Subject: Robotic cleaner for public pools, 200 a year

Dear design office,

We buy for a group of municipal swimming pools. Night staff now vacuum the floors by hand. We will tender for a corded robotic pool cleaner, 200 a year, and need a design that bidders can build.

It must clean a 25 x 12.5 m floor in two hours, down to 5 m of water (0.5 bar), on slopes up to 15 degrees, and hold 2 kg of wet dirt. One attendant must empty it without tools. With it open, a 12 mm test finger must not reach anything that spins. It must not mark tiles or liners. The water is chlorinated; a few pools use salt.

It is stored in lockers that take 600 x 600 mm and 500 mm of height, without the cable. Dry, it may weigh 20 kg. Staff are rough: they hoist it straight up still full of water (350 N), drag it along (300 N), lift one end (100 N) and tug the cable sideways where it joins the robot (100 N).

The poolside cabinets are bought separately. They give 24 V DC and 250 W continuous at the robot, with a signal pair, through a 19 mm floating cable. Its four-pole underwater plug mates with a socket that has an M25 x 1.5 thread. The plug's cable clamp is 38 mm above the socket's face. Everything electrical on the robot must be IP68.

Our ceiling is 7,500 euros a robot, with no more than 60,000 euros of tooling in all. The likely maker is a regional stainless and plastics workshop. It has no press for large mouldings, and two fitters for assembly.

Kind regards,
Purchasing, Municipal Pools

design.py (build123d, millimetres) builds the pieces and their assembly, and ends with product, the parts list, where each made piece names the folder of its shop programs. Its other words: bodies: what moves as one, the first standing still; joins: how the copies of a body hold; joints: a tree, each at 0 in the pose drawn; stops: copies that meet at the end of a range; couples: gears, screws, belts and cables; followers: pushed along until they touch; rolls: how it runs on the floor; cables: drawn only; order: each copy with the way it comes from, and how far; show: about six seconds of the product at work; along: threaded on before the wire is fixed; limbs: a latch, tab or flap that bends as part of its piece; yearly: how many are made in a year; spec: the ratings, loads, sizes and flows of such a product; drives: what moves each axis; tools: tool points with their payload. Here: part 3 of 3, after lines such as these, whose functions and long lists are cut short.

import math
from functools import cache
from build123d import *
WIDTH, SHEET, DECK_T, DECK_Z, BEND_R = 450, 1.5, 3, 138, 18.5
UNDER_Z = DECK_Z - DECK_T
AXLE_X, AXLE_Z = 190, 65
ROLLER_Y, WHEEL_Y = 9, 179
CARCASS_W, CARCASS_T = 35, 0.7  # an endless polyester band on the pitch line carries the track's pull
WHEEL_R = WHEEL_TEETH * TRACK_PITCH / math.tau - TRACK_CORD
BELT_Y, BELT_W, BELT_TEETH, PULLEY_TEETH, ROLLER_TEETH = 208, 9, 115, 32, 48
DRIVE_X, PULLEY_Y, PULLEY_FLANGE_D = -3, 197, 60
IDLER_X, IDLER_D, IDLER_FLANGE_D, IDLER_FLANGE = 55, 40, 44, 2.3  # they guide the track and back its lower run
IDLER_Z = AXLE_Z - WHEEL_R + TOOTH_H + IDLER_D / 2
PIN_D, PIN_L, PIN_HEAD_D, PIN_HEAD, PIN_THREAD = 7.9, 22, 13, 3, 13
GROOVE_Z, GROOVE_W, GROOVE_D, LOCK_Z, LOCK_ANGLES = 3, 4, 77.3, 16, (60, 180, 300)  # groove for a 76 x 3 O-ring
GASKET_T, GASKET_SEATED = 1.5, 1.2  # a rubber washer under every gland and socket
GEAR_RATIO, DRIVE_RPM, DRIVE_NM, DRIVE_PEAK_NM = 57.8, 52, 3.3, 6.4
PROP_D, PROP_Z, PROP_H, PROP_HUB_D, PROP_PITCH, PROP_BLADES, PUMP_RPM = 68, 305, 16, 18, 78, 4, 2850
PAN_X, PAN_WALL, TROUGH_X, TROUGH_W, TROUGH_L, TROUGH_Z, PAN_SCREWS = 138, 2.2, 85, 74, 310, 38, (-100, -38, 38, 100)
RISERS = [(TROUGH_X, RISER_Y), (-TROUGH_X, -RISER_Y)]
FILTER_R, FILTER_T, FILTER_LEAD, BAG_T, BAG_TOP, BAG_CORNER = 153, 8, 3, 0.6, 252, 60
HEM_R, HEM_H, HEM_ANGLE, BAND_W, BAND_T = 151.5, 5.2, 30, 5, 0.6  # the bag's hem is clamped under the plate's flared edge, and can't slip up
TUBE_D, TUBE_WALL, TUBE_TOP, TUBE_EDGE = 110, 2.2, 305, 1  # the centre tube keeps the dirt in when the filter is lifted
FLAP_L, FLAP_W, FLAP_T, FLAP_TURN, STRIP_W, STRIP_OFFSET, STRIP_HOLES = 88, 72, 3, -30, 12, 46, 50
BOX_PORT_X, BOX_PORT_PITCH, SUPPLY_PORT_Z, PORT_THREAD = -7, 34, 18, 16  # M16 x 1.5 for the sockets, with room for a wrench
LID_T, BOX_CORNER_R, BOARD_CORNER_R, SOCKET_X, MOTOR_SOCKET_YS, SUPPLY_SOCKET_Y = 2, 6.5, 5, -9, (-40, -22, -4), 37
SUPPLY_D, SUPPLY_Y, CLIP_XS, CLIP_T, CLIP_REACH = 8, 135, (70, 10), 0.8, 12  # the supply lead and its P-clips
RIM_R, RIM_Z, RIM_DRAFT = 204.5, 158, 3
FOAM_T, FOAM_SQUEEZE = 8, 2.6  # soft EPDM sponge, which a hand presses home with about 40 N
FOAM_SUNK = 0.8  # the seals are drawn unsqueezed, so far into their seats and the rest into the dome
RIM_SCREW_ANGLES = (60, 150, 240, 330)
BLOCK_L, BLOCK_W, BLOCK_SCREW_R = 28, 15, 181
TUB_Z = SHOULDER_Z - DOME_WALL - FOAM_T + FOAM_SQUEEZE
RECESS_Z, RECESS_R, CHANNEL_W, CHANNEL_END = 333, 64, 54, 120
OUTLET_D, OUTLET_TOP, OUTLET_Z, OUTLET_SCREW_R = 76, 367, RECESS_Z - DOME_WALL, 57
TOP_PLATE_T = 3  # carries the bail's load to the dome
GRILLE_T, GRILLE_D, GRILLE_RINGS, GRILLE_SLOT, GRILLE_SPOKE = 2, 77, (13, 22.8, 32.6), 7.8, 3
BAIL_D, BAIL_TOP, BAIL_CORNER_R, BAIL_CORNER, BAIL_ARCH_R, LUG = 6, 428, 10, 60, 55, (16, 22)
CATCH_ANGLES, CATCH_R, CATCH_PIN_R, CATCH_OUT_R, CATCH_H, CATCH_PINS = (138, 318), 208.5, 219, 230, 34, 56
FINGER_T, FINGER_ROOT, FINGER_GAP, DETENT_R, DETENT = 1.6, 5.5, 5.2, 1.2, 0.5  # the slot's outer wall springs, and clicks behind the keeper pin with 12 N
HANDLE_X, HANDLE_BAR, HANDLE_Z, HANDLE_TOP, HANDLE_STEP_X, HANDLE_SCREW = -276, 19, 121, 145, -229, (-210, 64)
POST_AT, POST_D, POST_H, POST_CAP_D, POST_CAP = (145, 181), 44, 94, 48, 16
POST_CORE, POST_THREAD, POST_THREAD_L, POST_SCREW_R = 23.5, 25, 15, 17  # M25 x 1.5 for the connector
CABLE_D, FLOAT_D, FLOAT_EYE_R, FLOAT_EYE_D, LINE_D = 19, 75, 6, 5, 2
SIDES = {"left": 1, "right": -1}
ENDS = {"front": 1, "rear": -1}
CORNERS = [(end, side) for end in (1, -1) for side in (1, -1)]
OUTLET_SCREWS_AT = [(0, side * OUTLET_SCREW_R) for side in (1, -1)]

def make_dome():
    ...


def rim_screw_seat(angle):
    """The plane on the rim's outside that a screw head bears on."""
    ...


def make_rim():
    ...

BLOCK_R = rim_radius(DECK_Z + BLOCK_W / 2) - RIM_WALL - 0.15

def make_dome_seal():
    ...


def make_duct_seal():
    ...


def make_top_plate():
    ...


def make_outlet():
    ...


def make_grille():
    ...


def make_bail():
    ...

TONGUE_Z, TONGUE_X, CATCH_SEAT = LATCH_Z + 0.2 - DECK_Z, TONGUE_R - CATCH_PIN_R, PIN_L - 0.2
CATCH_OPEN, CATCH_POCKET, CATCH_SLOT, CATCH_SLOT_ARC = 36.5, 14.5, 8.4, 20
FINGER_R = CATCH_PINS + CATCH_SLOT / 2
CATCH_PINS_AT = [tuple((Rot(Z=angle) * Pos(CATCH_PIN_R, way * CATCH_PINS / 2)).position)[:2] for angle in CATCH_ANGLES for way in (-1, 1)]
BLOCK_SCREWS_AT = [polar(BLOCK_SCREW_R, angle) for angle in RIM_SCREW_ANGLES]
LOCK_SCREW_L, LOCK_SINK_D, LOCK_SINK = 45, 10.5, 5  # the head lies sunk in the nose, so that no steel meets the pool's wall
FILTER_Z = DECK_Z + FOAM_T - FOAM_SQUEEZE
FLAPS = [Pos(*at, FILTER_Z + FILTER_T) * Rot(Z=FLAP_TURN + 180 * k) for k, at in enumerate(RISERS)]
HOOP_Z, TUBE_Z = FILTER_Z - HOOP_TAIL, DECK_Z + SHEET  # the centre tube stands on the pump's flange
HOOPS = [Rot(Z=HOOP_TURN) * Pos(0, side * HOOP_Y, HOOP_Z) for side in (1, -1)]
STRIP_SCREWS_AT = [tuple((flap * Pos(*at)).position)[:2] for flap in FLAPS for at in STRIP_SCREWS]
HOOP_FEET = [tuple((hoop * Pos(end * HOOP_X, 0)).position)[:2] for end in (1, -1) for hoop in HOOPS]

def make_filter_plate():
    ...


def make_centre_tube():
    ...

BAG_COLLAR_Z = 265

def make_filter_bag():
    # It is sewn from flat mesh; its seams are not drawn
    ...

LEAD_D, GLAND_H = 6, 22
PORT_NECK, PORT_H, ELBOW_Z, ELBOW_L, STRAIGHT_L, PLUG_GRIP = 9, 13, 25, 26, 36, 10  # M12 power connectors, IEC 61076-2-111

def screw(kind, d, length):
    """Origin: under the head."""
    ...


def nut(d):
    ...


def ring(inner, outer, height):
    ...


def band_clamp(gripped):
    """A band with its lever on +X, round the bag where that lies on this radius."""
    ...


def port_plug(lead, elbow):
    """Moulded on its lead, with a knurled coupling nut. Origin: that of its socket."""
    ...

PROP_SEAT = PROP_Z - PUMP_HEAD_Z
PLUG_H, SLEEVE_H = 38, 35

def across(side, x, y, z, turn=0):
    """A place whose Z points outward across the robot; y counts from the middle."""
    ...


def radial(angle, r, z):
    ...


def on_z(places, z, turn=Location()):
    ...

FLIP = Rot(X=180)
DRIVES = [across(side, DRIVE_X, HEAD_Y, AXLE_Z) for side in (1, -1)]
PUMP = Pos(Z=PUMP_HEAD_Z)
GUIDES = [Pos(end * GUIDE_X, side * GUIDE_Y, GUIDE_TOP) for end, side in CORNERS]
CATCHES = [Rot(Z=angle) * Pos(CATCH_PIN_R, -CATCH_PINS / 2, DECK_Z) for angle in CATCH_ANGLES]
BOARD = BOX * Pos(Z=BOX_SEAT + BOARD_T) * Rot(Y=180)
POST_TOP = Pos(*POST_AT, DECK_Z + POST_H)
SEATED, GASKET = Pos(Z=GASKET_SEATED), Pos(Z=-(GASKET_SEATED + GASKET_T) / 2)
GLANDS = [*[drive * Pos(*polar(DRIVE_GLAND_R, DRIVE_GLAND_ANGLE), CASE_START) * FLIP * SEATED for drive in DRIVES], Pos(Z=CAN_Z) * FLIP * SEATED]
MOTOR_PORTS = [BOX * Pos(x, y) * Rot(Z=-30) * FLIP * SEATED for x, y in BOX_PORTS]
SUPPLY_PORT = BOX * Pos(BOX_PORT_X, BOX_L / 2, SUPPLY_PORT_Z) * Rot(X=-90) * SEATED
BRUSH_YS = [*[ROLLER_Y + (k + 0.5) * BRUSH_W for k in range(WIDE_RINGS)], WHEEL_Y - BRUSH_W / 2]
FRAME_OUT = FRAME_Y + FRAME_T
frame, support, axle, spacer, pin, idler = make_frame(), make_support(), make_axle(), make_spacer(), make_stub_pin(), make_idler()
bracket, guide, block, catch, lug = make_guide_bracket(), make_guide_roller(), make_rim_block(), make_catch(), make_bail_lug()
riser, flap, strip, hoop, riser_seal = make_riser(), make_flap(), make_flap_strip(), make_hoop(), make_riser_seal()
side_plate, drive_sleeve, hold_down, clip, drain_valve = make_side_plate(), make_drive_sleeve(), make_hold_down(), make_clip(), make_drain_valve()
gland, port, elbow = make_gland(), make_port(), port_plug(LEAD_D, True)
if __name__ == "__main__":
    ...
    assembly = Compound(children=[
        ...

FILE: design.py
        *[place * GASKET * ring(PORT_THREAD, 21, GASKET_T) for place in (*MOTOR_PORTS, SUPPLY_PORT)],  # Socket washer
        *[place * elbow for place in MOTOR_PORTS],  # Motor plug
        SUPPLY_PORT * port_plug(SUPPLY_D, False),  # Supply plug-1
        Location() * make_rim(),  # Rim-1
        *[Rot(Z=angle) * Pos(BLOCK_R, 0, DECK_Z + BLOCK_W / 2) * block for angle in RIM_SCREW_ANGLES],  # Rim block
        *[place * screw("button", 4, 12) for place in on_z(BLOCK_SCREWS_AT, UNDER_Z, FLIP)],  # Block screw
        *[Location(rim_screw_seat(angle)) * screw("button", 4, 12) for angle in RIM_SCREW_ANGLES],  # Rim screw
        Pos(Z=TUB_Z - FOAM_SUNK) * make_dome_seal(),  # Dome seal-1
        Pos(Z=FILTER_Z) * make_filter_plate(),  # Filter plate-1
        Pos(Z=TUBE_Z) * make_centre_tube(),  # Centre tube-1
        *[place * flap for place in FLAPS],  # Flap
        *[place * Pos(-STRIP_OFFSET, 0, FLAP_T) * strip for place in FLAPS],  # Flap strip
        *[place * screw("button", 4, 12) for place in on_z(STRIP_SCREWS_AT, FILTER_Z + FILTER_T + FLAP_T + SHEET)],  # Strip screw
        *[place * hoop for place in HOOPS],  # Filter hoop
        *[place * nut(5) for place in (*on_z(HOOP_FEET, FILTER_Z + FILTER_T), *on_z(HOOP_FEET, FILTER_Z, FLIP))],  # Hoop nut
        Location() * make_filter_bag(),  # Filter bag-1
        Pos(Z=FILTER_Z) * Rot(Z=90) * band_clamp(HEM_R),  # Hem clamp-1
        Pos(Z=BAG_COLLAR_Z - BAND_W - 0.5) * band_clamp(TUBE_D / 2),  # Collar clamp-1
        Location() * make_dome(),  # Dome-1
        Pos(Z=RECESS_Z) * make_top_plate(),  # Top plate-1
        Pos(Z=OUTLET_Z) * make_outlet(),  # Outlet-1
        Pos(Z=OUTLET_TOP - GRILLE_T) * make_grille(),  # Grille-1
        *[across(side, 0, OUTLET_D / 2, RECESS_Z + TOP_PLATE_T + 4 + LUG[1] / 2) * lug for side in (1, -1)],  # Bail lug
        Pos(Z=RECESS_Z + TOP_PLATE_T) * Rot(Z=90) * make_bail(),  # Bail-1
        *[place * screw("button", 4, 20) for place in on_z(OUTLET_SCREWS_AT, RECESS_Z + TOP_PLATE_T)],  # Outlet screw
        *[place * hold_down for place in on_z(OUTLET_SCREWS_AT, OUTLET_Z, FLIP)],  # Hold down
        Pos(Z=OUTLET_Z + FOAM_SUNK - FOAM_T) * make_duct_seal(),  # Duct seal-1
        *[place * catch for place in CATCHES],  # Catch
        *[place * pin for place in on_z(CATCH_PINS_AT, DECK_Z)],  # Catch pin
    ])


# ---------------------------------------------------------------- product
def n(name, *numbers):
    return [f"{name}-{k}" for k in numbers]

def upto(name, count, group=1):
    """The copies of the group-th set of so many."""
    return n(name, *range((group - 1) * count + 1, group * count + 1))


def made(name, material, finish, folder=None, **more):
    return {name: {"folder": folder or name.lower().replace(" ", "_"), "material": material, "finish": finish, **more}}


def stainless(standard, *names):
    return {name: {"bought": standard, "material": STEEL, "finish": "stainless steel"} for name in names}


def clinched(standard, *names):
    return {name: {"bought": standard, "material": "age-hardened stainless steel A286", "finish": "passivated stainless steel"} for name in names}


def thread(male, d, pitch, start, end):
    return {"male": male, "d": d, "pitch": pitch, "from": list(start), "to": list(end)}


def put(copies, way=None, travel=40, **more):
    step = {"put": [copies] if isinstance(copies, str) else copies, **more}
    return {**step, "from": [round(v, 4) for v in way], "travel": travel} if way else step


def group(name, *steps):
    return {"group": name, "steps": list(steps)}


def spot(place, z=0, way=1, body="frame"):
    """A cable's point on the axis of a place."""
    return [body, [round(v, 2) for v in (place * Pos(Z=z)).position], [round(way * v, 3) for v in place.z_axis.direction]]


STEEL, ACETAL, BLACK, WHITE, BRIGHT = "stainless steel 316", "acetal (POM)", "black plastic", "white plastic", "stainless steel"
ALUMINIUM, UP, DOWN = "aluminium 6061-T6", (0, 0, 1), (0, 0, -1)
GEARMOTOR = f"brushed DC gear motor 63 mm, 24 V 30 W, {GEAR_RATIO}:1, with flange and cross-drilled shaft"
PUMP_MOTOR = "brushed DC motor 63 mm, 24 V 150 W, 2850 rpm, with flange and long stainless shaft"
CONNECTOR = "underwater connector, 4 poles, 24 V 16 A, M25, with cable clamp and sleeve"
HALF_NAMES = [f"{side} {end} roller" for end in ENDS for side in SIDES]
CORNER_NAMES = [f"{side} {end}" for end in ENDS for side in SIDES]

pieces = {
    # Deck and side plates are cut from annealed sheet of 88 HRB at most, which flows into the grooves of their nuts and studs
    **made("Deck", STEEL, "polished stainless steel"), **made("Side plate", STEEL, "polished stainless steel"), **made("Post doubler", STEEL, BRIGHT),
    **made("Handle", ACETAL, BLACK), **made("Cable post", ACETAL, BLACK),
    **made("Inner frame", "HDPE", BLACK), **made("Spacer", ACETAL, BLACK), **made("Centre support", "HDPE", BLACK), **made("Axle", STEEL, BRIGHT),
    **made("Track wheel", "ABS", BLACK), **made("Roller core", "PVC", "dark grey plastic"), **made("Core cap", "ABS", BLACK),
    **made("Brush", "rubber EPDM", "#1f3cb4 rubber"), **made("Foam ring", "foam", "#5a78cf foam"), **made("Track", "rubber EPDM", "#232c9c rubber"),
    **made("Idler", ACETAL, BLACK), **made("Guide bracket", STEEL, BRIGHT), **made("Guide roller", ACETAL, WHITE),
    **made("Idler pin", STEEL, BRIGHT, "stub_pin"), **made("Guide pin", STEEL, BRIGHT, "stub_pin"), **made("Catch pin", STEEL, BRIGHT, "stub_pin"),
    **made("Drive head", ACETAL, BLACK), **made("Drive shaft", STEEL, BRIGHT), **made("Drive casing", ALUMINIUM, "dark grey anodised aluminium"),
    **made("Riser seal", "foam", "black foam"), **made("Drive pulley", ACETAL, WHITE), **made("Drive sleeve", ACETAL, WHITE),
    **made("Pump sleeve", ACETAL, WHITE), **made("Heat ring", ALUMINIUM, "aluminium"), **made("Duct seal", "foam", "black foam"),
    **made("Pump head", ACETAL, BLACK), **made("Pump can", STEEL, BRIGHT), **made("Can bottom", STEEL, BRIGHT), **made("Can flange", STEEL, BRIGHT),
    **made("Duct", "PA12", BLACK), **made("Propeller", "PA12", BLACK), **made("Suction plate", "ABS", BLACK), **made("Riser", "PVC", "dark grey plastic"),
    **made("Control box", ACETAL, BLACK), **made("Control board", "FR4", "green"), **made("Box spacer", ACETAL, BLACK), **made("Box lid", STEEL, BRIGHT),
    **made("Rim", "ASA", BLACK), **made("Rim block", ACETAL, BLACK), **made("Dome seal", "foam", "black foam"),
    **made("Filter plate", "ABS", WHITE), **made("Centre tube", "PVC", "dark grey plastic"), **made("Flap", "rubber EPDM", "black rubber"), **made("Flap strip", STEEL, BRIGHT),
    **made("Filter hoop", STEEL, BRIGHT), **made("Filter bag", "fabric", "white fabric"),
    **made("Dome", "ASA", "#f0be0c plastic"), **made("Top plate", STEEL, BRIGHT), **made("Outlet", STEEL, "polished stainless steel"), **made("Grille", STEEL, BRIGHT),
    **made("Bail lug", STEEL, BRIGHT), **made("Bail", STEEL, "polished stainless steel"), **made("Catch", ACETAL, BLACK), **made("Hold down", ACETAL, WHITE),
    # Self-clinching parts for stainless sheet: PEM SP nuts and FHP flush studs; the 400-series types would rust in the pool
    **clinched("CLINCH M4", "Side nut", "Pump nut"), **clinched("CLINCH M5", "Bracket nut"), **clinched("CLINCH M6", "Handle nut"),
    **clinched("STUD M4x12", "Clip stud"), **clinched("STUD M5x12", "Catch stud"),
    # Machine screws and the hoops' nuts are bought with a locking patch, which their names don't say
    **stainless("ISO7380 M6x16", "Handle screw", "Axle screw"), **stainless("ISO7380 M4x8", "Side screw", "Pump screw"), **stainless("ISO7380 M4x10", "Pulley screw"),
    **stainless("ISO7380 M4x12", "Block screw", "Rim screw", "Strip screw", "Casing screw"), **stainless("ISO7380 M4x16", "Post screw"), **stainless("ISO7380 M4x20", "Outlet screw"), **stainless("ISO7380 M5x60", "Spacer screw"),
    **stainless(f"ISO7380 M5x{LOCK_SCREW_L}", "Axle lock screw"), **stainless("ISO7380 M5x25", "Idler screw", "Box screw"), **stainless("ISO7380 M5x6", "Bracket screw"),
    **stainless("ISO7380 M5x12", "Guide screw"), **stainless("ISO4762 M5x25", "Head screw"), **stainless("ISO4762 M3x10", "Motor screw", "Duct screw"),
    **stainless("ISO4762 M3x8", "Lid screw"), **stainless("ISO7045 M3x8", "Board screw"), **stainless("ISO4035 M5", "Hoop nut"),
    **stainless("TAPPING 4.2x19", "Frame screw", "Support screw", "Plate screw"), **stainless("ISO10511 M4", "Clip nut", "Propeller nut"), **stainless("ISO4035 M12x1.5", "Gland nut"),
    **stainless("ISO7089 M4", "Propeller washer"), **stainless("ISO7089 M5", "Idler washer", "Head washer"), **stainless("ISO7089 M6", "Handle washer"),
    **{name: {"bought": what, "material": STEEL, "finish": BRIGHT, "grams": grams} for name, what, grams in (
        ("Shaft pin", "slotted spring pin ISO 8752, 3 x 12", 0.4), ("Pulley pin", "slotted spring pin ISO 8752, 4 x 24", 1.4), ("Cable clip", "lined P-clip for 8 mm cable", 4),
        ("Hem clamp", "quick-release band clamp 5 mm, 290 to 315 mm", 30), ("Collar clamp", "quick-release band clamp 5 mm, 100 to 120 mm", 15))},
    "Drain valve": {"bought": "umbrella check valve 40 mm", "material": "silicone", "finish": "black rubber", "grams": 3},
    "Lid O ring": {"bought": "O-ring, 102 mm bore, 2 mm cord", "material": "rubber EPDM", "finish": "black rubber", "grams": 1.2},
    "Handle sleeve": {"bought": "compression limiter 6.3 x 8 x 9", "material": STEEL, "finish": BRIGHT, "grams": 1.4},
    "Track carcass": {"bought": f"endless woven polyester band 1120 x {CARCASS_W} x {CARCASS_T}, dipped for rubber", "material": "fabric", "finish": "white fabric", "grams": 22},
    "Thermal pad": {"bought": "thermal gap pad 3 W/mK, 28 x 76 x 3.5, insulating", "material": "silicone", "finish": "light grey rubber", "grams": 20},
    **{name: {"bought": "BEARING 6001"} for name in ("Drive bearing inner", "Drive bearing outer")},
    **{name: {"bought": "BEARING 608"} for name in ("Pump bearing inner", "Pump bearing outer")},
    **{name: {"bought": "flanged polymer bush 12 x 14 x 12", "material": ACETAL, "finish": "light grey plastic", "grams": 1} for name in ("Wheel bush", "Cap bush")},
    "O ring": {"bought": "ORING 76x3", "material": "rubber FKM"},
    "Drive seal": {"bought": "twin-lip shaft seal 12 x 24 x 7, FKM", "material": "rubber FKM", "finish": "black rubber", "grams": 4},
    "Pump seal": {"bought": "twin-lip shaft seal 8 x 19 x 7, FKM", "material": "rubber FKM", "finish": "black rubber", "grams": 3},
    "Belt": {"bought": "toothed belt HTD 575-5M-9, polyurethane", "material": "TPU", "finish": "#1c3a3c rubber", "grams": 18},
    "Motor gland": {"bought": "GLAND M12"},
    **{name: {"bought": f"sealing washer {size}, EPDM", "material": "rubber EPDM", "finish": "black rubber", "grams": 0.2} for name, size in (("Gland washer", "12 x 15 x 1.5"), ("Socket washer", "16 x 21 x 1.5"))},
    "Box socket": {"bought": "M12 power panel socket, L-coded, 16 A, IP68, M16 neck, with pigtail", "material": STEEL, "finish": BRIGHT, "grams": 18,
                   "threads": [thread(True, PORT_THREAD, 1.5, (0, 0, 0), (0, 0, -PORT_NECK)), thread(True, 12, 1, (0, 0, PORT_H), (0, 0, 4))]},
    **{name: {"bought": f"M12 power plug, L-coded, 16 A, IP68, {form}, moulded on its lead", "material": "PA6", "finish": BLACK, "grams": 15, "threads": [thread(False, 12, 1, (0, 0, 5), (0, 0, PORT_H))]}
       for name, form in (("Motor plug", "angled"), ("Supply plug", "straight"))},
    "Gearmotor": {"bought": GEARMOTOR, "finish": "zinc steel", "grams": 950},
    "Gearmotor output": {"bought": GEARMOTOR, "finish": "steel", "grams": 14},
    "Pump motor": {"bought": PUMP_MOTOR, "finish": "zinc steel", "grams": 900},
    "Pump rotor": {"bought": PUMP_MOTOR, "finish": BRIGHT, "material": STEEL, "grams": 420,
                   "threads": [thread(True, 4, 0.7, (0, 0, PROP_SEAT + PROP_H - 0.5), (0, 0, PROP_SEAT + PROP_H + 7))]},
    "Cable socket": {"bought": CONNECTOR, "material": STEEL, "finish": BRIGHT, "grams": 55, "threads": [thread(True, POST_THREAD, 1.5, (0, 0, 0), (0, 0, -12))]},
    "Cable plug": {"bought": CONNECTOR, "material": STEEL, "finish": BRIGHT, "grams": 85},
    "Cable sleeve": {"bought": CONNECTOR, "material": "rubber EPDM", "finish": "black rubber", "grams": 10},
    "Float": {"bought": "hollow ball float 75 mm with eye", "material": "HDPE", "finish": "#1743b4 plastic", "grams": 25},
    "Float line": {"bought": "braided polyester cord 2 mm", "material": "fabric", "finish": "white fabric", "grams": 2},
}

bodies = {
    "frame": ["Deck-1"],
    **{f"{side} drive": [*n("Gearmotor output", k), *n("Drive shaft", k), *n("Shaft pin", k), *upto("Drive bearing inner", 2, k), *n("Drive pulley", k), *n("Pulley pin", k), *n("Pulley screw", k)]
       for k, side in enumerate(SIDES, 1)},
    **{name: [f"{piece}-{k}" for piece in ("Track wheel", "Roller core", "Core cap", "Wheel bush", "Cap bush", "Foam ring")] + upto("Brush", len(BRUSH_YS), k)
       for k, name in enumerate(HALF_NAMES, 1)},
    **{f"{name} idler": n("Idler", k) for k, name in enumerate(CORNER_NAMES, 1)},
    **{f"{name} guide": n("Guide roller", k) for k, name in enumerate(CORNER_NAMES, 1)},
    "pump": ["Pump rotor-1", "Pump bearing inner-1", "Propeller-1", "Propeller washer-1", "Propeller nut-1"],
    "rear catch": ["Catch-1"], "front catch": ["Catch-2"],
    "dome": ["Dome-1", "Top plate-1", "Outlet-1", "Grille-1", "Bail-1", "Duct seal-1", *upto("Bail lug", 2), *upto("Outlet screw", 2), *upto("Hold down", 2)],
    "filter": ["Filter plate-1", "Centre tube-1", "Filter bag-1", "Hem clamp-1", "Collar clamp-1", *upto("Flap", 2), *upto("Flap strip", 2), *upto("Strip screw", 4), *upto("Filter hoop", 2), *upto("Hoop nut", 8)],
}

joins = [
    # Clinched into the sheet
    *[[copy, "Deck-1", "press"] for copy in (*upto("Handle nut", 2), *upto("Pump nut", 4), *upto("Clip stud", 2), *upto("Catch stud", 4))],
    *[[copy, f"Side plate-{k}", "press"] for k in (1, 2) for copy in (*n("Bracket nut", k, k + 2), *n("Side nut", k, k + 2))],
    # Pressed, and shut in as well by a flange, shoulder or sleeve; the spring pins hold by their own spring
    *[[f"{a}-{k}", f"{b}-{k}", "press"] for k in range(1, 5) for a, b in (("Wheel bush", "Track wheel"), ("Cap bush", "Core cap"))],
    *[[f"{a}-{k}", f"{b}-{k}", "press"] for k in (1, 2) for a, b in (("Shaft pin", "Drive shaft"), ("Pulley pin", "Drive shaft"), ("Drive seal", "Drive head"))],
    *[[copy, f"{seat}-{k}", "press"] for k in (1, 2) for ring_name, seat in (("Drive bearing inner", "Drive shaft"), ("Drive bearing outer", "Drive head")) for copy in upto(ring_name, 2, k)],
    ["Pump bearing outer-1", "Pump head-1", "press"], ["Pump bearing inner-1", "Pump rotor-1", "press"], ["Pump seal-1", "Pump head-1", "press"],
    *[[copy, f"Roller core-{k}", "press"] for k in range(1, 5) for copy in (*upto("Brush", len(BRUSH_YS), k), f"Foam ring-{k}")],
    *[[f"O ring-{k}", head, "press"] for k, head in enumerate(("Drive head-1", "Drive head-2", "Pump head-1"), 1)],
    *[[copy, "Deck-1", "snap"] for copy in upto("Drain valve", 2)],
    # Solvent cement
    *[[f"{end}-{k}", f"Roller core-{k}", "glue"] for k in range(1, 5) for end in ("Track wheel", "Core cap")],
    *[[copy, "Suction plate-1", "glue"] for copy in upto("Riser", 2)], ["Centre tube-1", "Filter plate-1", "glue"],
    # Epoxy, contact adhesive and thread locker; the rim's foot and the can's flange also lie on a bead of sealant that is not drawn
    ["Heat ring-1", "Pump can-1", "glue"], ["Dome seal-1", "Rim-1", "glue"], ["Duct seal-1", "Dome-1", "glue"], *[[copy, "Deck-1", "glue"] for copy in upto("Riser seal", 2)],
    *[[f"Catch pin-{k}", f"Catch stud-{k}", "glue"] for k in range(1, 5)],
    # The gap pad is self-adhesive on the lid's side
    ["Thermal pad-1", "Box lid-1", "glue"],
    # Vulcanised in
    *[[f"Track-{k}", f"Track carcass-{k}", "overmould"] for k in (1, 2)],
    # TIG welds
    ["Post doubler-1", "Deck-1", "weld"], ["Can bottom-1", "Pump can-1", "weld"], ["Can flange-1", "Pump can-1", "weld"], ["Outlet-1", "Top plate-1", "weld"], ["Grille-1", "Outlet-1", "weld"],
    *[[copy, other, "weld"] for copy in upto("Bail lug", 2) for other in ("Outlet-1", "Bail-1")],
    # Each band clamp draws the bag tight on what lies under it
    *[[copy, "Filter bag-1", "clamp"] for copy in ("Hem clamp-1", "Filter plate-1", "Collar clamp-1", "Centre tube-1")],
    ["Float line-1", "Handle-1", "tie"], ["Float line-1", "Float-1", "linked"],
]


def hinge(name, at, axis, **more):
    return {"name": name, "type": "hinge", "on": "frame", "moves": name, "at": [round(v, 2) for v in at], "axis": list(axis), **more}


ACROSS, DOME_LIFT, CATCHES_OPEN = (0, 1, 0), 330, {"rear catch": CATCH_OPEN, "front catch": CATCH_OPEN}
FLAP_ROOT, FLAP_OPEN = STRIP_W / 2 + 1 - STRIP_OFFSET, 30
FLAPS_OPEN, FLAPS_SHUT = ({f"{end} flap": angle for end in ENDS} for angle in (FLAP_OPEN, 0))
joints = [
    *[hinge(f"{name} drive", (DRIVE_X, side * PULLEY_Y, AXLE_Z), ACROSS) for name, side in SIDES.items()],
    *[hinge(name, (end * AXLE_X, side * WHEEL_Y / 2, AXLE_Z), ACROSS) for name, (end, side) in zip(HALF_NAMES, CORNERS)],
    *[hinge(f"{name} idler", (end * IDLER_X, side * (FRAME_OUT + PIN_L / 2), IDLER_Z), ACROSS) for name, (end, side) in zip(CORNER_NAMES, CORNERS)],
    *[hinge(f"{name} guide", place.position, UP) for name, place in zip(CORNER_NAMES, GUIDES)],
    hinge("pump", (0, 0, PROP_Z), UP),
    *[hinge(name, place.position, DOWN, range=[0, CATCH_OPEN], holds_by=[f"Catch-{k}", f"Catch pin-{2 * k}"]) for k, (name, place) in enumerate(zip(CATCHES_OPEN, CATCHES), 1)],
    # Dome and filter have no guides: they are lifted off by hand
    {"name": "dome", "type": "slide", "on": "frame", "moves": "dome", "at": [0, 0, RIM_Z], "axis": list(UP), "range": [0, DOME_LIFT], "comes_out": True, "holds_by": "hand", "after": CATCHES_OPEN},
    {"name": "filter", "type": "slide", "on": "frame", "moves": "filter", "at": [0, 0, FILTER_Z], "axis": list(UP), "range": [0, 200], "comes_out": True, "holds_by": "hand", "after": {**CATCHES_OPEN, "dome": DOME_LIFT}},
]

couples = [
    *[{"follows": f"{side} rear roller", "drive": f"{side} drive", "between": [f"Track wheel-{k + 2}", f"Drive pulley-{k}"], "belt": f"Belt-{k}"} for k, side in enumerate(SIDES, 1)],
    *[{"follows": f"{side} front roller", "drive": f"{side} rear roller", "between": [f"Track wheel-{k}", f"Track wheel-{k + 2}"], "belt": f"Track-{k}"} for k, side in enumerate(SIDES, 1)],
]

# Supply: one rail of 24 V DC, 10.4 A, from the isolating 350 W supply in the cabinet ashore, whose main switch cuts all drives.
# The cabinet gives 26.5 V for the drop in 27 m of floating cable (2 x 4 mm2 and an RS-485 pair); no metal on the robot needs an earth.
# The cable ends in the connector on the post; a lead of 2 x 1.5 mm2 and the pair goes on to the socket in the box's end, J1 and the 15 A fuse F1.
# 5 V, 30 mA: regulator U1, for the controller U2, the line driver U5 and the tilt switches SW1 (ahead) and SW2 (astern), in parallel on the board.
# Left gearmotor, 1.7 A, limited to 3.3 A: bridge U3, J2, lead of 2 x 1 mm2. Right gearmotor: bridge U4, J4, the same lead.
# Pump motor, 7 A, started softly and cut off at 10 A: switch Q1, J3, lead of 2 x 1.5 mm2.
# A shunt in each of the three finds walls, jams and dry running; the pump's is read by the amplifier U6, at 0.2 V an ampere. No brakes, no encoders.
# Every unit is closed and leak-tested at the bench with its finished lead, and plugged in by hand from below; the supply's plug passes the post's bore.
# Inside the box the sockets' pigtails end in J1 to J4: keyed, latching JST VH, 10 A a contact. J1 (six ways) and J3 (four) have two contacts for each pole.
# Only J2 and J4 (two ways) are alike, with one pin-out. In the M12 plugs the gearmotors take contacts 1 and 3, the pump 2 and 4: swapped, they close no circuit.
PIGTAIL_D, PIGTAIL_Z = 2.5, 15


def motor_lead(start, gland_place, turn_points, port):
    tail = MOTOR_PORTS[port] * Pos(ELBOW_L, 0, ELBOW_Z) * Rot(Y=90)
    return {"d": LEAD_D, "finish": "black rubber", "through": [spot(gland_place, start), spot(gland_place, GLAND_H), *turn_points, spot(tail, 0, -1), spot(tail, -PLUG_GRIP, -1)]}


def pigtail(port, x, y, way):
    """From the back of a socket to the plug on the board."""
    end = [round(v, 2) for v in (BOARD * Pos(x, y, PIGTAIL_Z)).position]
    return {"d": PIGTAIL_D, "finish": "red plastic", "through": [spot(port, -PORT_NECK, -1), ["frame", end, way]]}


CLIPS = [Pos(x, SUPPLY_Y, UNDER_Z - CLIP_T - SUPPLY_D / 2) * Rot(Y=-90) for x in CLIP_XS]
cables = [
    {"d": CABLE_D, "finish": "#1f55c0 plastic", "through": [spot(POST_TOP, 26), spot(POST_TOP, PLUG_H + SLEEVE_H), ["frame", [205, 235, 480], [0.4, 0.4, 0.82]], ["frame", [290, 315, 600], [0.55, 0.5, 0.67]]]},
    {"d": SUPPLY_D, "finish": "black rubber", "through": [
        spot(POST_TOP, -12, -1), ["frame", [148, 187, 160], [0, 0, -1]], ["frame", [144.5, 179.5, 134], [-0.27, -0.52, -0.81]], ["frame", [116, 146, 118], [-0.85, -0.5, 0.15]],
        *[spot(place, z) for place in CLIPS for z in (-6, 6)], ["frame", [-28, 149, 126], [-0.8, 0.55, -0.22]], ["frame", [-65, 160.5, 112], [-0.93, -0.12, -0.35]],
        spot(SUPPLY_PORT, STRAIGHT_L, -1), spot(SUPPLY_PORT, STRAIGHT_L - PLUG_GRIP, -1)]},
    motor_lead(-14.2, GLANDS[0], [["frame", [-3, -16, 55], [-0.96, -0.27, 0.05]], ["frame", [-42, -23, 57], [-1, 0, 0.06]]], 0),
    motor_lead(-14.2, GLANDS[2], [["frame", [-22, 1, 66], [-0.96, 0.08, -0.28]]], 1),
    motor_lead(-14.2, GLANDS[1], [["frame", [-6, 16, 76], [-1, 0.1, -0.05]], ["frame", [-46, 28, 65], [-0.65, 0.72, -0.25]]], 2),
    pigtail(MOTOR_PORTS[0], SOCKET_X, MOTOR_SOCKET_YS[0], [0.9, -0.4, 0]),
    pigtail(MOTOR_PORTS[1], SOCKET_X, MOTOR_SOCKET_YS[1], [0.6, -0.8, 0]),
    pigtail(MOTOR_PORTS[2], SOCKET_X, MOTOR_SOCKET_YS[2], [0.4, -0.9, 0]),
    pigtail(SUPPLY_PORT, 0, SUPPLY_SOCKET_Y, [0.3, -0.95, 0]),
]


def casing_screws(k, place):
    return [put(copy, (place * radial(angle, 0, 0)).z_axis.direction, 15) for copy, angle in zip(upto("Casing screw", 3, k), LOCK_ANGLES)]


def drive_order(k, name, side):
    out, inward, rings = (0, side, 0), (0, -side, 0), list(zip(upto("Drive bearing inner", 2, k), upto("Drive bearing outer", 2, k)))
    unit = group(f"{name} drive unit", put(f"Drive head-{k}"), put(f"O ring-{k}", inward, 15),
                 group(f"{name} motor", put(f"Drive shaft-{k}"), put(list(rings[0]), inward, 30), put(list(rings[1]), out, 45), put(f"Drive sleeve-{k}", inward, 20),
                       put([f"Gearmotor-{k}", f"Gearmotor output-{k}"], inward, 25), put(f"Shaft pin-{k}", (1, 0, 0), 25)),
                 put(f"@{name} motor", inward, 85), put(upto("Motor screw", 4, k), inward, 15), put(f"Drive seal-{k}", out, 35), put(f"Pulley pin-{k}", (1, 0, 0), 25),
                 group(f"{name} casing", put(f"Drive casing-{k}"), put(f"Gland washer-{k}", inward, 10), put(f"Motor gland-{k}", inward, 15)),
                 put(f"@{name} casing", inward, 130), *casing_screws(k, DRIVES[k - 1]))
    return [unit, put(f"@{name} drive unit", DOWN, 110), put(upto("Head washer", 4, k), out, 10), put(upto("Head screw", 4, k), out, 30)]


def side_order(k, name, side):
    """Track, idlers and belt go on from outside, and the side plate closes over them."""
    out, inward, pair = (0, side, 0), (0, -side, 0), (k, k + 2)
    idlers = [step for j in pair for step in (
        group(f"idler {j}", put(f"Idler pin-{j}"), put(f"Idler-{j}", inward, 30), put(f"Idler washer-{2 * j}", inward, 10)), put(f"@idler {j}", out, 50),
        put(f"Idler washer-{2 * j - 1}", inward, 10), put(f"Idler screw-{j}", inward, 30))]
    guides = [step for j in pair for step in (group(f"guide {j}", put(f"Guide pin-{j}"), put(f"Guide roller-{j}", UP)), put(f"@guide {j}", DOWN, 20), put(f"Guide screw-{j}", UP, 15))]
    track = group(f"{name} track", put(f"Track carcass-{k}"), put(f"Track-{k}", out, 40))
    return [track, put(f"@{name} track", out, 50), *idlers, put(f"Belt-{k}", out, 25), put(f"Drive pulley-{k}", out, 30), put(f"Pulley screw-{k}", out, 15), put(upto("Spacer", 4, k), out, 50),
            group(f"{name} side", put(f"Side plate-{k}"), put(n("Side nut", *pair), DOWN, 10), put(n("Bracket nut", *pair), inward, 10),
                  put(n("Guide bracket", *pair), out, 15), put(n("Bracket screw", *pair), out, 15)),
            put(f"@{name} side", out, 50), put(n("Side screw", *pair), UP, 10), put(upto("Spacer screw", 4, k), out, 65), put(n("Axle screw", *pair), out, 20), *guides]


def roller_order(j, name, end):
    halves = []
    for k, side in ((2 * j - 1, 1), (2 * j, -1)):
        out, inward, brushes = (0, side, 0), (0, -side, 0), upto("Brush", len(BRUSH_YS), k)
        halves += [group(f"half {k}", put(f"Track wheel-{k}"), put(f"Wheel bush-{k}", out, 15), put(f"Roller core-{k}", inward, 20), put(f"Core cap-{k}", inward, 20), put(f"Cap bush-{k}", inward, 15),
                         *[put(copy, inward, 180) for copy in (brushes[-1], f"Foam ring-{k}", *brushes[-2::-1])]), put(f"@half {k}", out, 225)]
    return group(f"{name} roller", put(f"Axle-{j}"), put(f"Centre support-{j}", ACROSS, 240), put(f"Axle lock screw-{j}", (end, 0, 0), 60), *halves)


order = [
    put("Deck-1"), put("Post doubler-1", DOWN, 10), put(upto("Handle nut", 2) + upto("Pump nut", 4), DOWN, 10), put(upto("Clip stud", 2), UP, 15), put(upto("Catch stud", 4), DOWN, 15),
    put(upto("Drain valve", 2), DOWN, 15),
    put(upto("Rim block", 4), UP), put(upto("Block screw", 4), DOWN, 15),
    put("Cable post-1", UP), put(upto("Post screw", 4), DOWN, 20), put(["Cable socket-1", "Cable plug-1", "Cable sleeve-1"], UP, 20),
    put("Handle-1", UP), put(upto("Handle sleeve", 2), UP, 10), put(upto("Handle washer", 2), UP, 10), put(upto("Handle screw", 2), UP, 20),
    put(upto("Inner frame", 2), DOWN), put(upto("Frame screw", 6), UP, 25), put(upto("Cable clip", 2), DOWN, 15), put(upto("Clip nut", 2), DOWN, 15),
    group("pump unit", put("Pump head-1"), put("O ring-3", DOWN, 15),
          group("pump motor", put(["Pump motor-1", "Pump rotor-1"]), put("Pump sleeve-1", UP, 85), put(["Pump bearing inner-1", "Pump bearing outer-1"], UP, 60)),
          put("@pump motor", DOWN, 90), put(upto("Motor screw", 4, 3), DOWN, 15), put("Pump seal-1", UP, 45),
          group("can", put("Pump can-1"), put("Can bottom-1", DOWN, 10), put("Can flange-1", DOWN, 30), put("Gland washer-3", DOWN, 10), put("Motor gland-3", DOWN, 15),
                put("Gland nut-1", UP, 160), put("Heat ring-1", UP, 160)),
          put("@can", DOWN, 155), *casing_screws(3, PUMP), put("Propeller-1", UP, 30), put("Propeller washer-1", UP, 15), put("Propeller nut-1", UP, 15),
          put("Duct-1", UP, 60), put(upto("Duct screw", 3), UP, 60)),
    put("@pump unit", UP, 60), put(upto("Pump screw", 4), UP, 15),
    group("control box", put("Control box-1"), put(upto("Socket washer", 3), DOWN, 10), put(upto("Box socket", 3), DOWN, 15), put("Socket washer-4", ACROSS, 10), put("Box socket-4", ACROSS, 15),
          put("Control board-1", UP), put(upto("Board screw", 4), UP, 15), put("Lid O ring-1", UP, 10),
          group("lid", put("Box lid-1"), put("Thermal pad-1", DOWN, 10)), put("@lid", UP, 10), put(upto("Lid screw", 8), UP, 15)),
    put(upto("Box spacer", 4), DOWN), put("@control box", DOWN, 90), put(upto("Box screw", 4), UP, 30), put("Supply plug-1", ACROSS, 15),
    *drive_order(1, "left", 1), *drive_order(2, "right", -1), put(upto("Motor plug", 3), DOWN, 15),
    *[step for j, (name, end) in enumerate(ENDS.items(), 1) for step in (roller_order(j, name, end), put(f"@{name} roller", DOWN, 140))], put(upto("Support screw", 4), UP, 25),
    *side_order(1, "left", 1), *side_order(2, "right", -1),
    group("suction", put("Suction plate-1"), put(upto("Riser", 2), UP)), put("@suction", DOWN, 140), put(upto("Plate screw", 8), DOWN), put(upto("Riser seal", 2), UP, 20),
    put("Rim-1", UP, 200), *[put(copy, rim_screw_seat(angle).z_dir, 15) for copy, angle in zip(upto("Rim screw", 4), RIM_SCREW_ANGLES)], put("Dome seal-1", UP, 90),
    group("filter", put("Filter plate-1"), put("Centre tube-1", UP, 15), put(upto("Flap", 2), UP, 10), put(upto("Flap strip", 2), UP, 10), put(upto("Strip screw", 4), UP, 15),
          *[step for k in (1, 2) for step in (group(f"hoop {k}", put(f"Filter hoop-{k}"), put(n("Hoop nut", k, k + 2), DOWN, 15)), put(f"@hoop {k}", UP, 20), put(n("Hoop nut", k + 4, k + 6), DOWN, 10))],
          put("Filter bag-1", UP, 170), put("Hem clamp-1", DOWN, 15), put("Collar clamp-1", UP, 55)),
    put("@filter", UP, 200),
    group("dome", put("Dome-1"),
          group("outlet", put("Outlet-1"), put("Grille-1", UP, 10), put("Top plate-1", DOWN, 15), put("Bail lug-1", ACROSS, 10), put("Bail lug-2", (0, -1, 0), 10), put("Bail-1", UP)),
          put("@outlet", UP), put(upto("Hold down", 2), DOWN, 20), put(upto("Outlet screw", 2), UP, 25), put("Duct seal-1", DOWN, 20)),
    put("@dome", UP, 200), *[put(copy, UP, 20, turn={"at": spot(place)[1], "axis": list(DOWN), "angle": CATCH_OPEN - 5}) for copy, place in zip(upto("Catch", 2), CATCHES)],
    put(upto("Catch pin", 4), UP, 35),
    put("Float-1", UP), put("Float line-1", in_place="tied"),
]


def sweep_floor(left, right, pump, seconds):
    """The tracks run until their drives stand at these angles, with the pump on."""
    drives, idler = {"left": left, "right": right}, PULLEY_TEETH / ROLLER_TEETH * 2 * WHEEL_R / IDLER_D
    turns = {**{f"{side} drive": angle for side, angle in drives.items()}, **{f"{side} {end} idler": round(angle * idler) for side, angle in drives.items() for end in ENDS}}
    return {"move": {**turns, **FLAPS_OPEN, "pump": pump}, "seconds": seconds, "steady": True}


product = {
    "name": "Robotic pool cleaner",
    "yearly": 200,
    "pieces": pieces, "bodies": bodies, "joins": joins, "joints": joints, "couples": couples, "cables": cables, "order": order,
    "stops": [{"joint": name, "at": at, "between": [f"Catch-{k}", other]} for k, name in enumerate(CATCHES_OPEN, 1) for at, other in ((0, f"Catch pin-{2 * k}"), (CATCH_OPEN, "Rim-1"))],
    "limbs": [{"name": name, "of": f"Flap-{k}", "box": [[FLAP_ROOT, -FLAP_W, -1], [FLAP_W, FLAP_W, FLAP_T + 1]], "range": [0, FLAP_OPEN],
               "at": spot(place * Pos(FLAP_ROOT, 0, FLAP_T))[1], "axis": spot(place * Rot(X=90))[2]} for k, (name, place) in enumerate(zip(FLAPS_OPEN, FLAPS), 1)]
    + [{"name": f"{name} finger", "of": f"Catch-{k}", "box": [[TONGUE_X, CATCH_PINS + 1, -1], [FINGER_ROOT, FINGER_R + 2 * FINGER_T, CATCH_H]], "range": [0, 4],
        "at": spot(place * Pos(FINGER_ROOT + FINGER_GAP / 2, FINGER_R + FINGER_T / 2))[1], "axis": list(DOWN)} for k, (name, place) in enumerate(zip(CATCHES_OPEN, CATCHES), 1)],
    "followers": [{"joint": f"{name} finger", "between": [f"Catch-{k}", f"Catch pin-{2 * k}"], "toward": -1} for k, name in enumerate(CATCHES_OPEN, 1)],
    "drives": [*[{"joint": f"{side} drive", "by": [f"Gearmotor-{k}", f"Gearmotor output-{k}"], "rated": DRIVE_NM, "peak": DRIVE_PEAK_NM, "speed": 6 * DRIVE_RPM} for k, side in enumerate(SIDES, 1)],
               {"joint": "pump", "by": ["Pump motor-1", "Pump rotor-1"], "rated": 0.5, "peak": 0.7, "speed": 6 * PUMP_RPM}],
    "tools": [{"on": "Filter plate-1", "at": [0, 0, FILTER_Z + FILTER_T], "payload_kg": 2}],
    "rolls": {"along": [1, 0, 0], "wheels": [[name, *upto("Brush", len(BRUSH_YS), k)] for k, name in enumerate(HALF_NAMES, 1)], "driven_by": "left rear roller"},
    "show": [sweep_floor(0, 0, 360, 0.3), sweep_floor(500, 500, 2160, 1.6), sweep_floor(410, 500, 2520, 0.3), sweep_floor(0, 90, 3960, 1.3), sweep_floor(0, 0, 4320, 0.3),
             {"move": {**FLAPS_SHUT, **CATCHES_OPEN}, "seconds": 0.7}, {"move": {"dome": DOME_LIFT}, "seconds": 1.5}],
    "spec": {"grams": 19500, "volts": 24, "watts": 250, "ip": 68,
             "loads": [{"on": "Handle-1", "newtons": 300, "way": [-1, 0, 0], "at": [HANDLE_X + HANDLE_BAR / 2, 0, DECK_Z]},
                       {"on": "Bail-1", "newtons": 350, "way": list(UP), "at": [0, 0, BAIL_TOP - BAIL_D / 2]},  # with the 16 litres that it brings up
                       {"on": "Handle-1", "newtons": 100, "way": list(UP), "at": [HANDLE_X + HANDLE_BAR / 2, 0, DECK_Z]},
                       {"on": "Cable plug-1", "newtons": 100, "way": [1, 0, 0], "at": [*POST_AT, DECK_Z + POST_H + PLUG_H]},
                       *[{"in": copy, "bar": 0.5} for copy in ("Drive casing-1", "Pump can-1", "Control box-1")]],
             "flows": [{"of": "water", "bar": 0.085, "in": [*RISERS[0], TROUGH_Z + 5], "out": [0, 0, OUTLET_TOP - 8], "open": FLAPS_OPEN, "shut": FLAPS_SHUT}]},
}
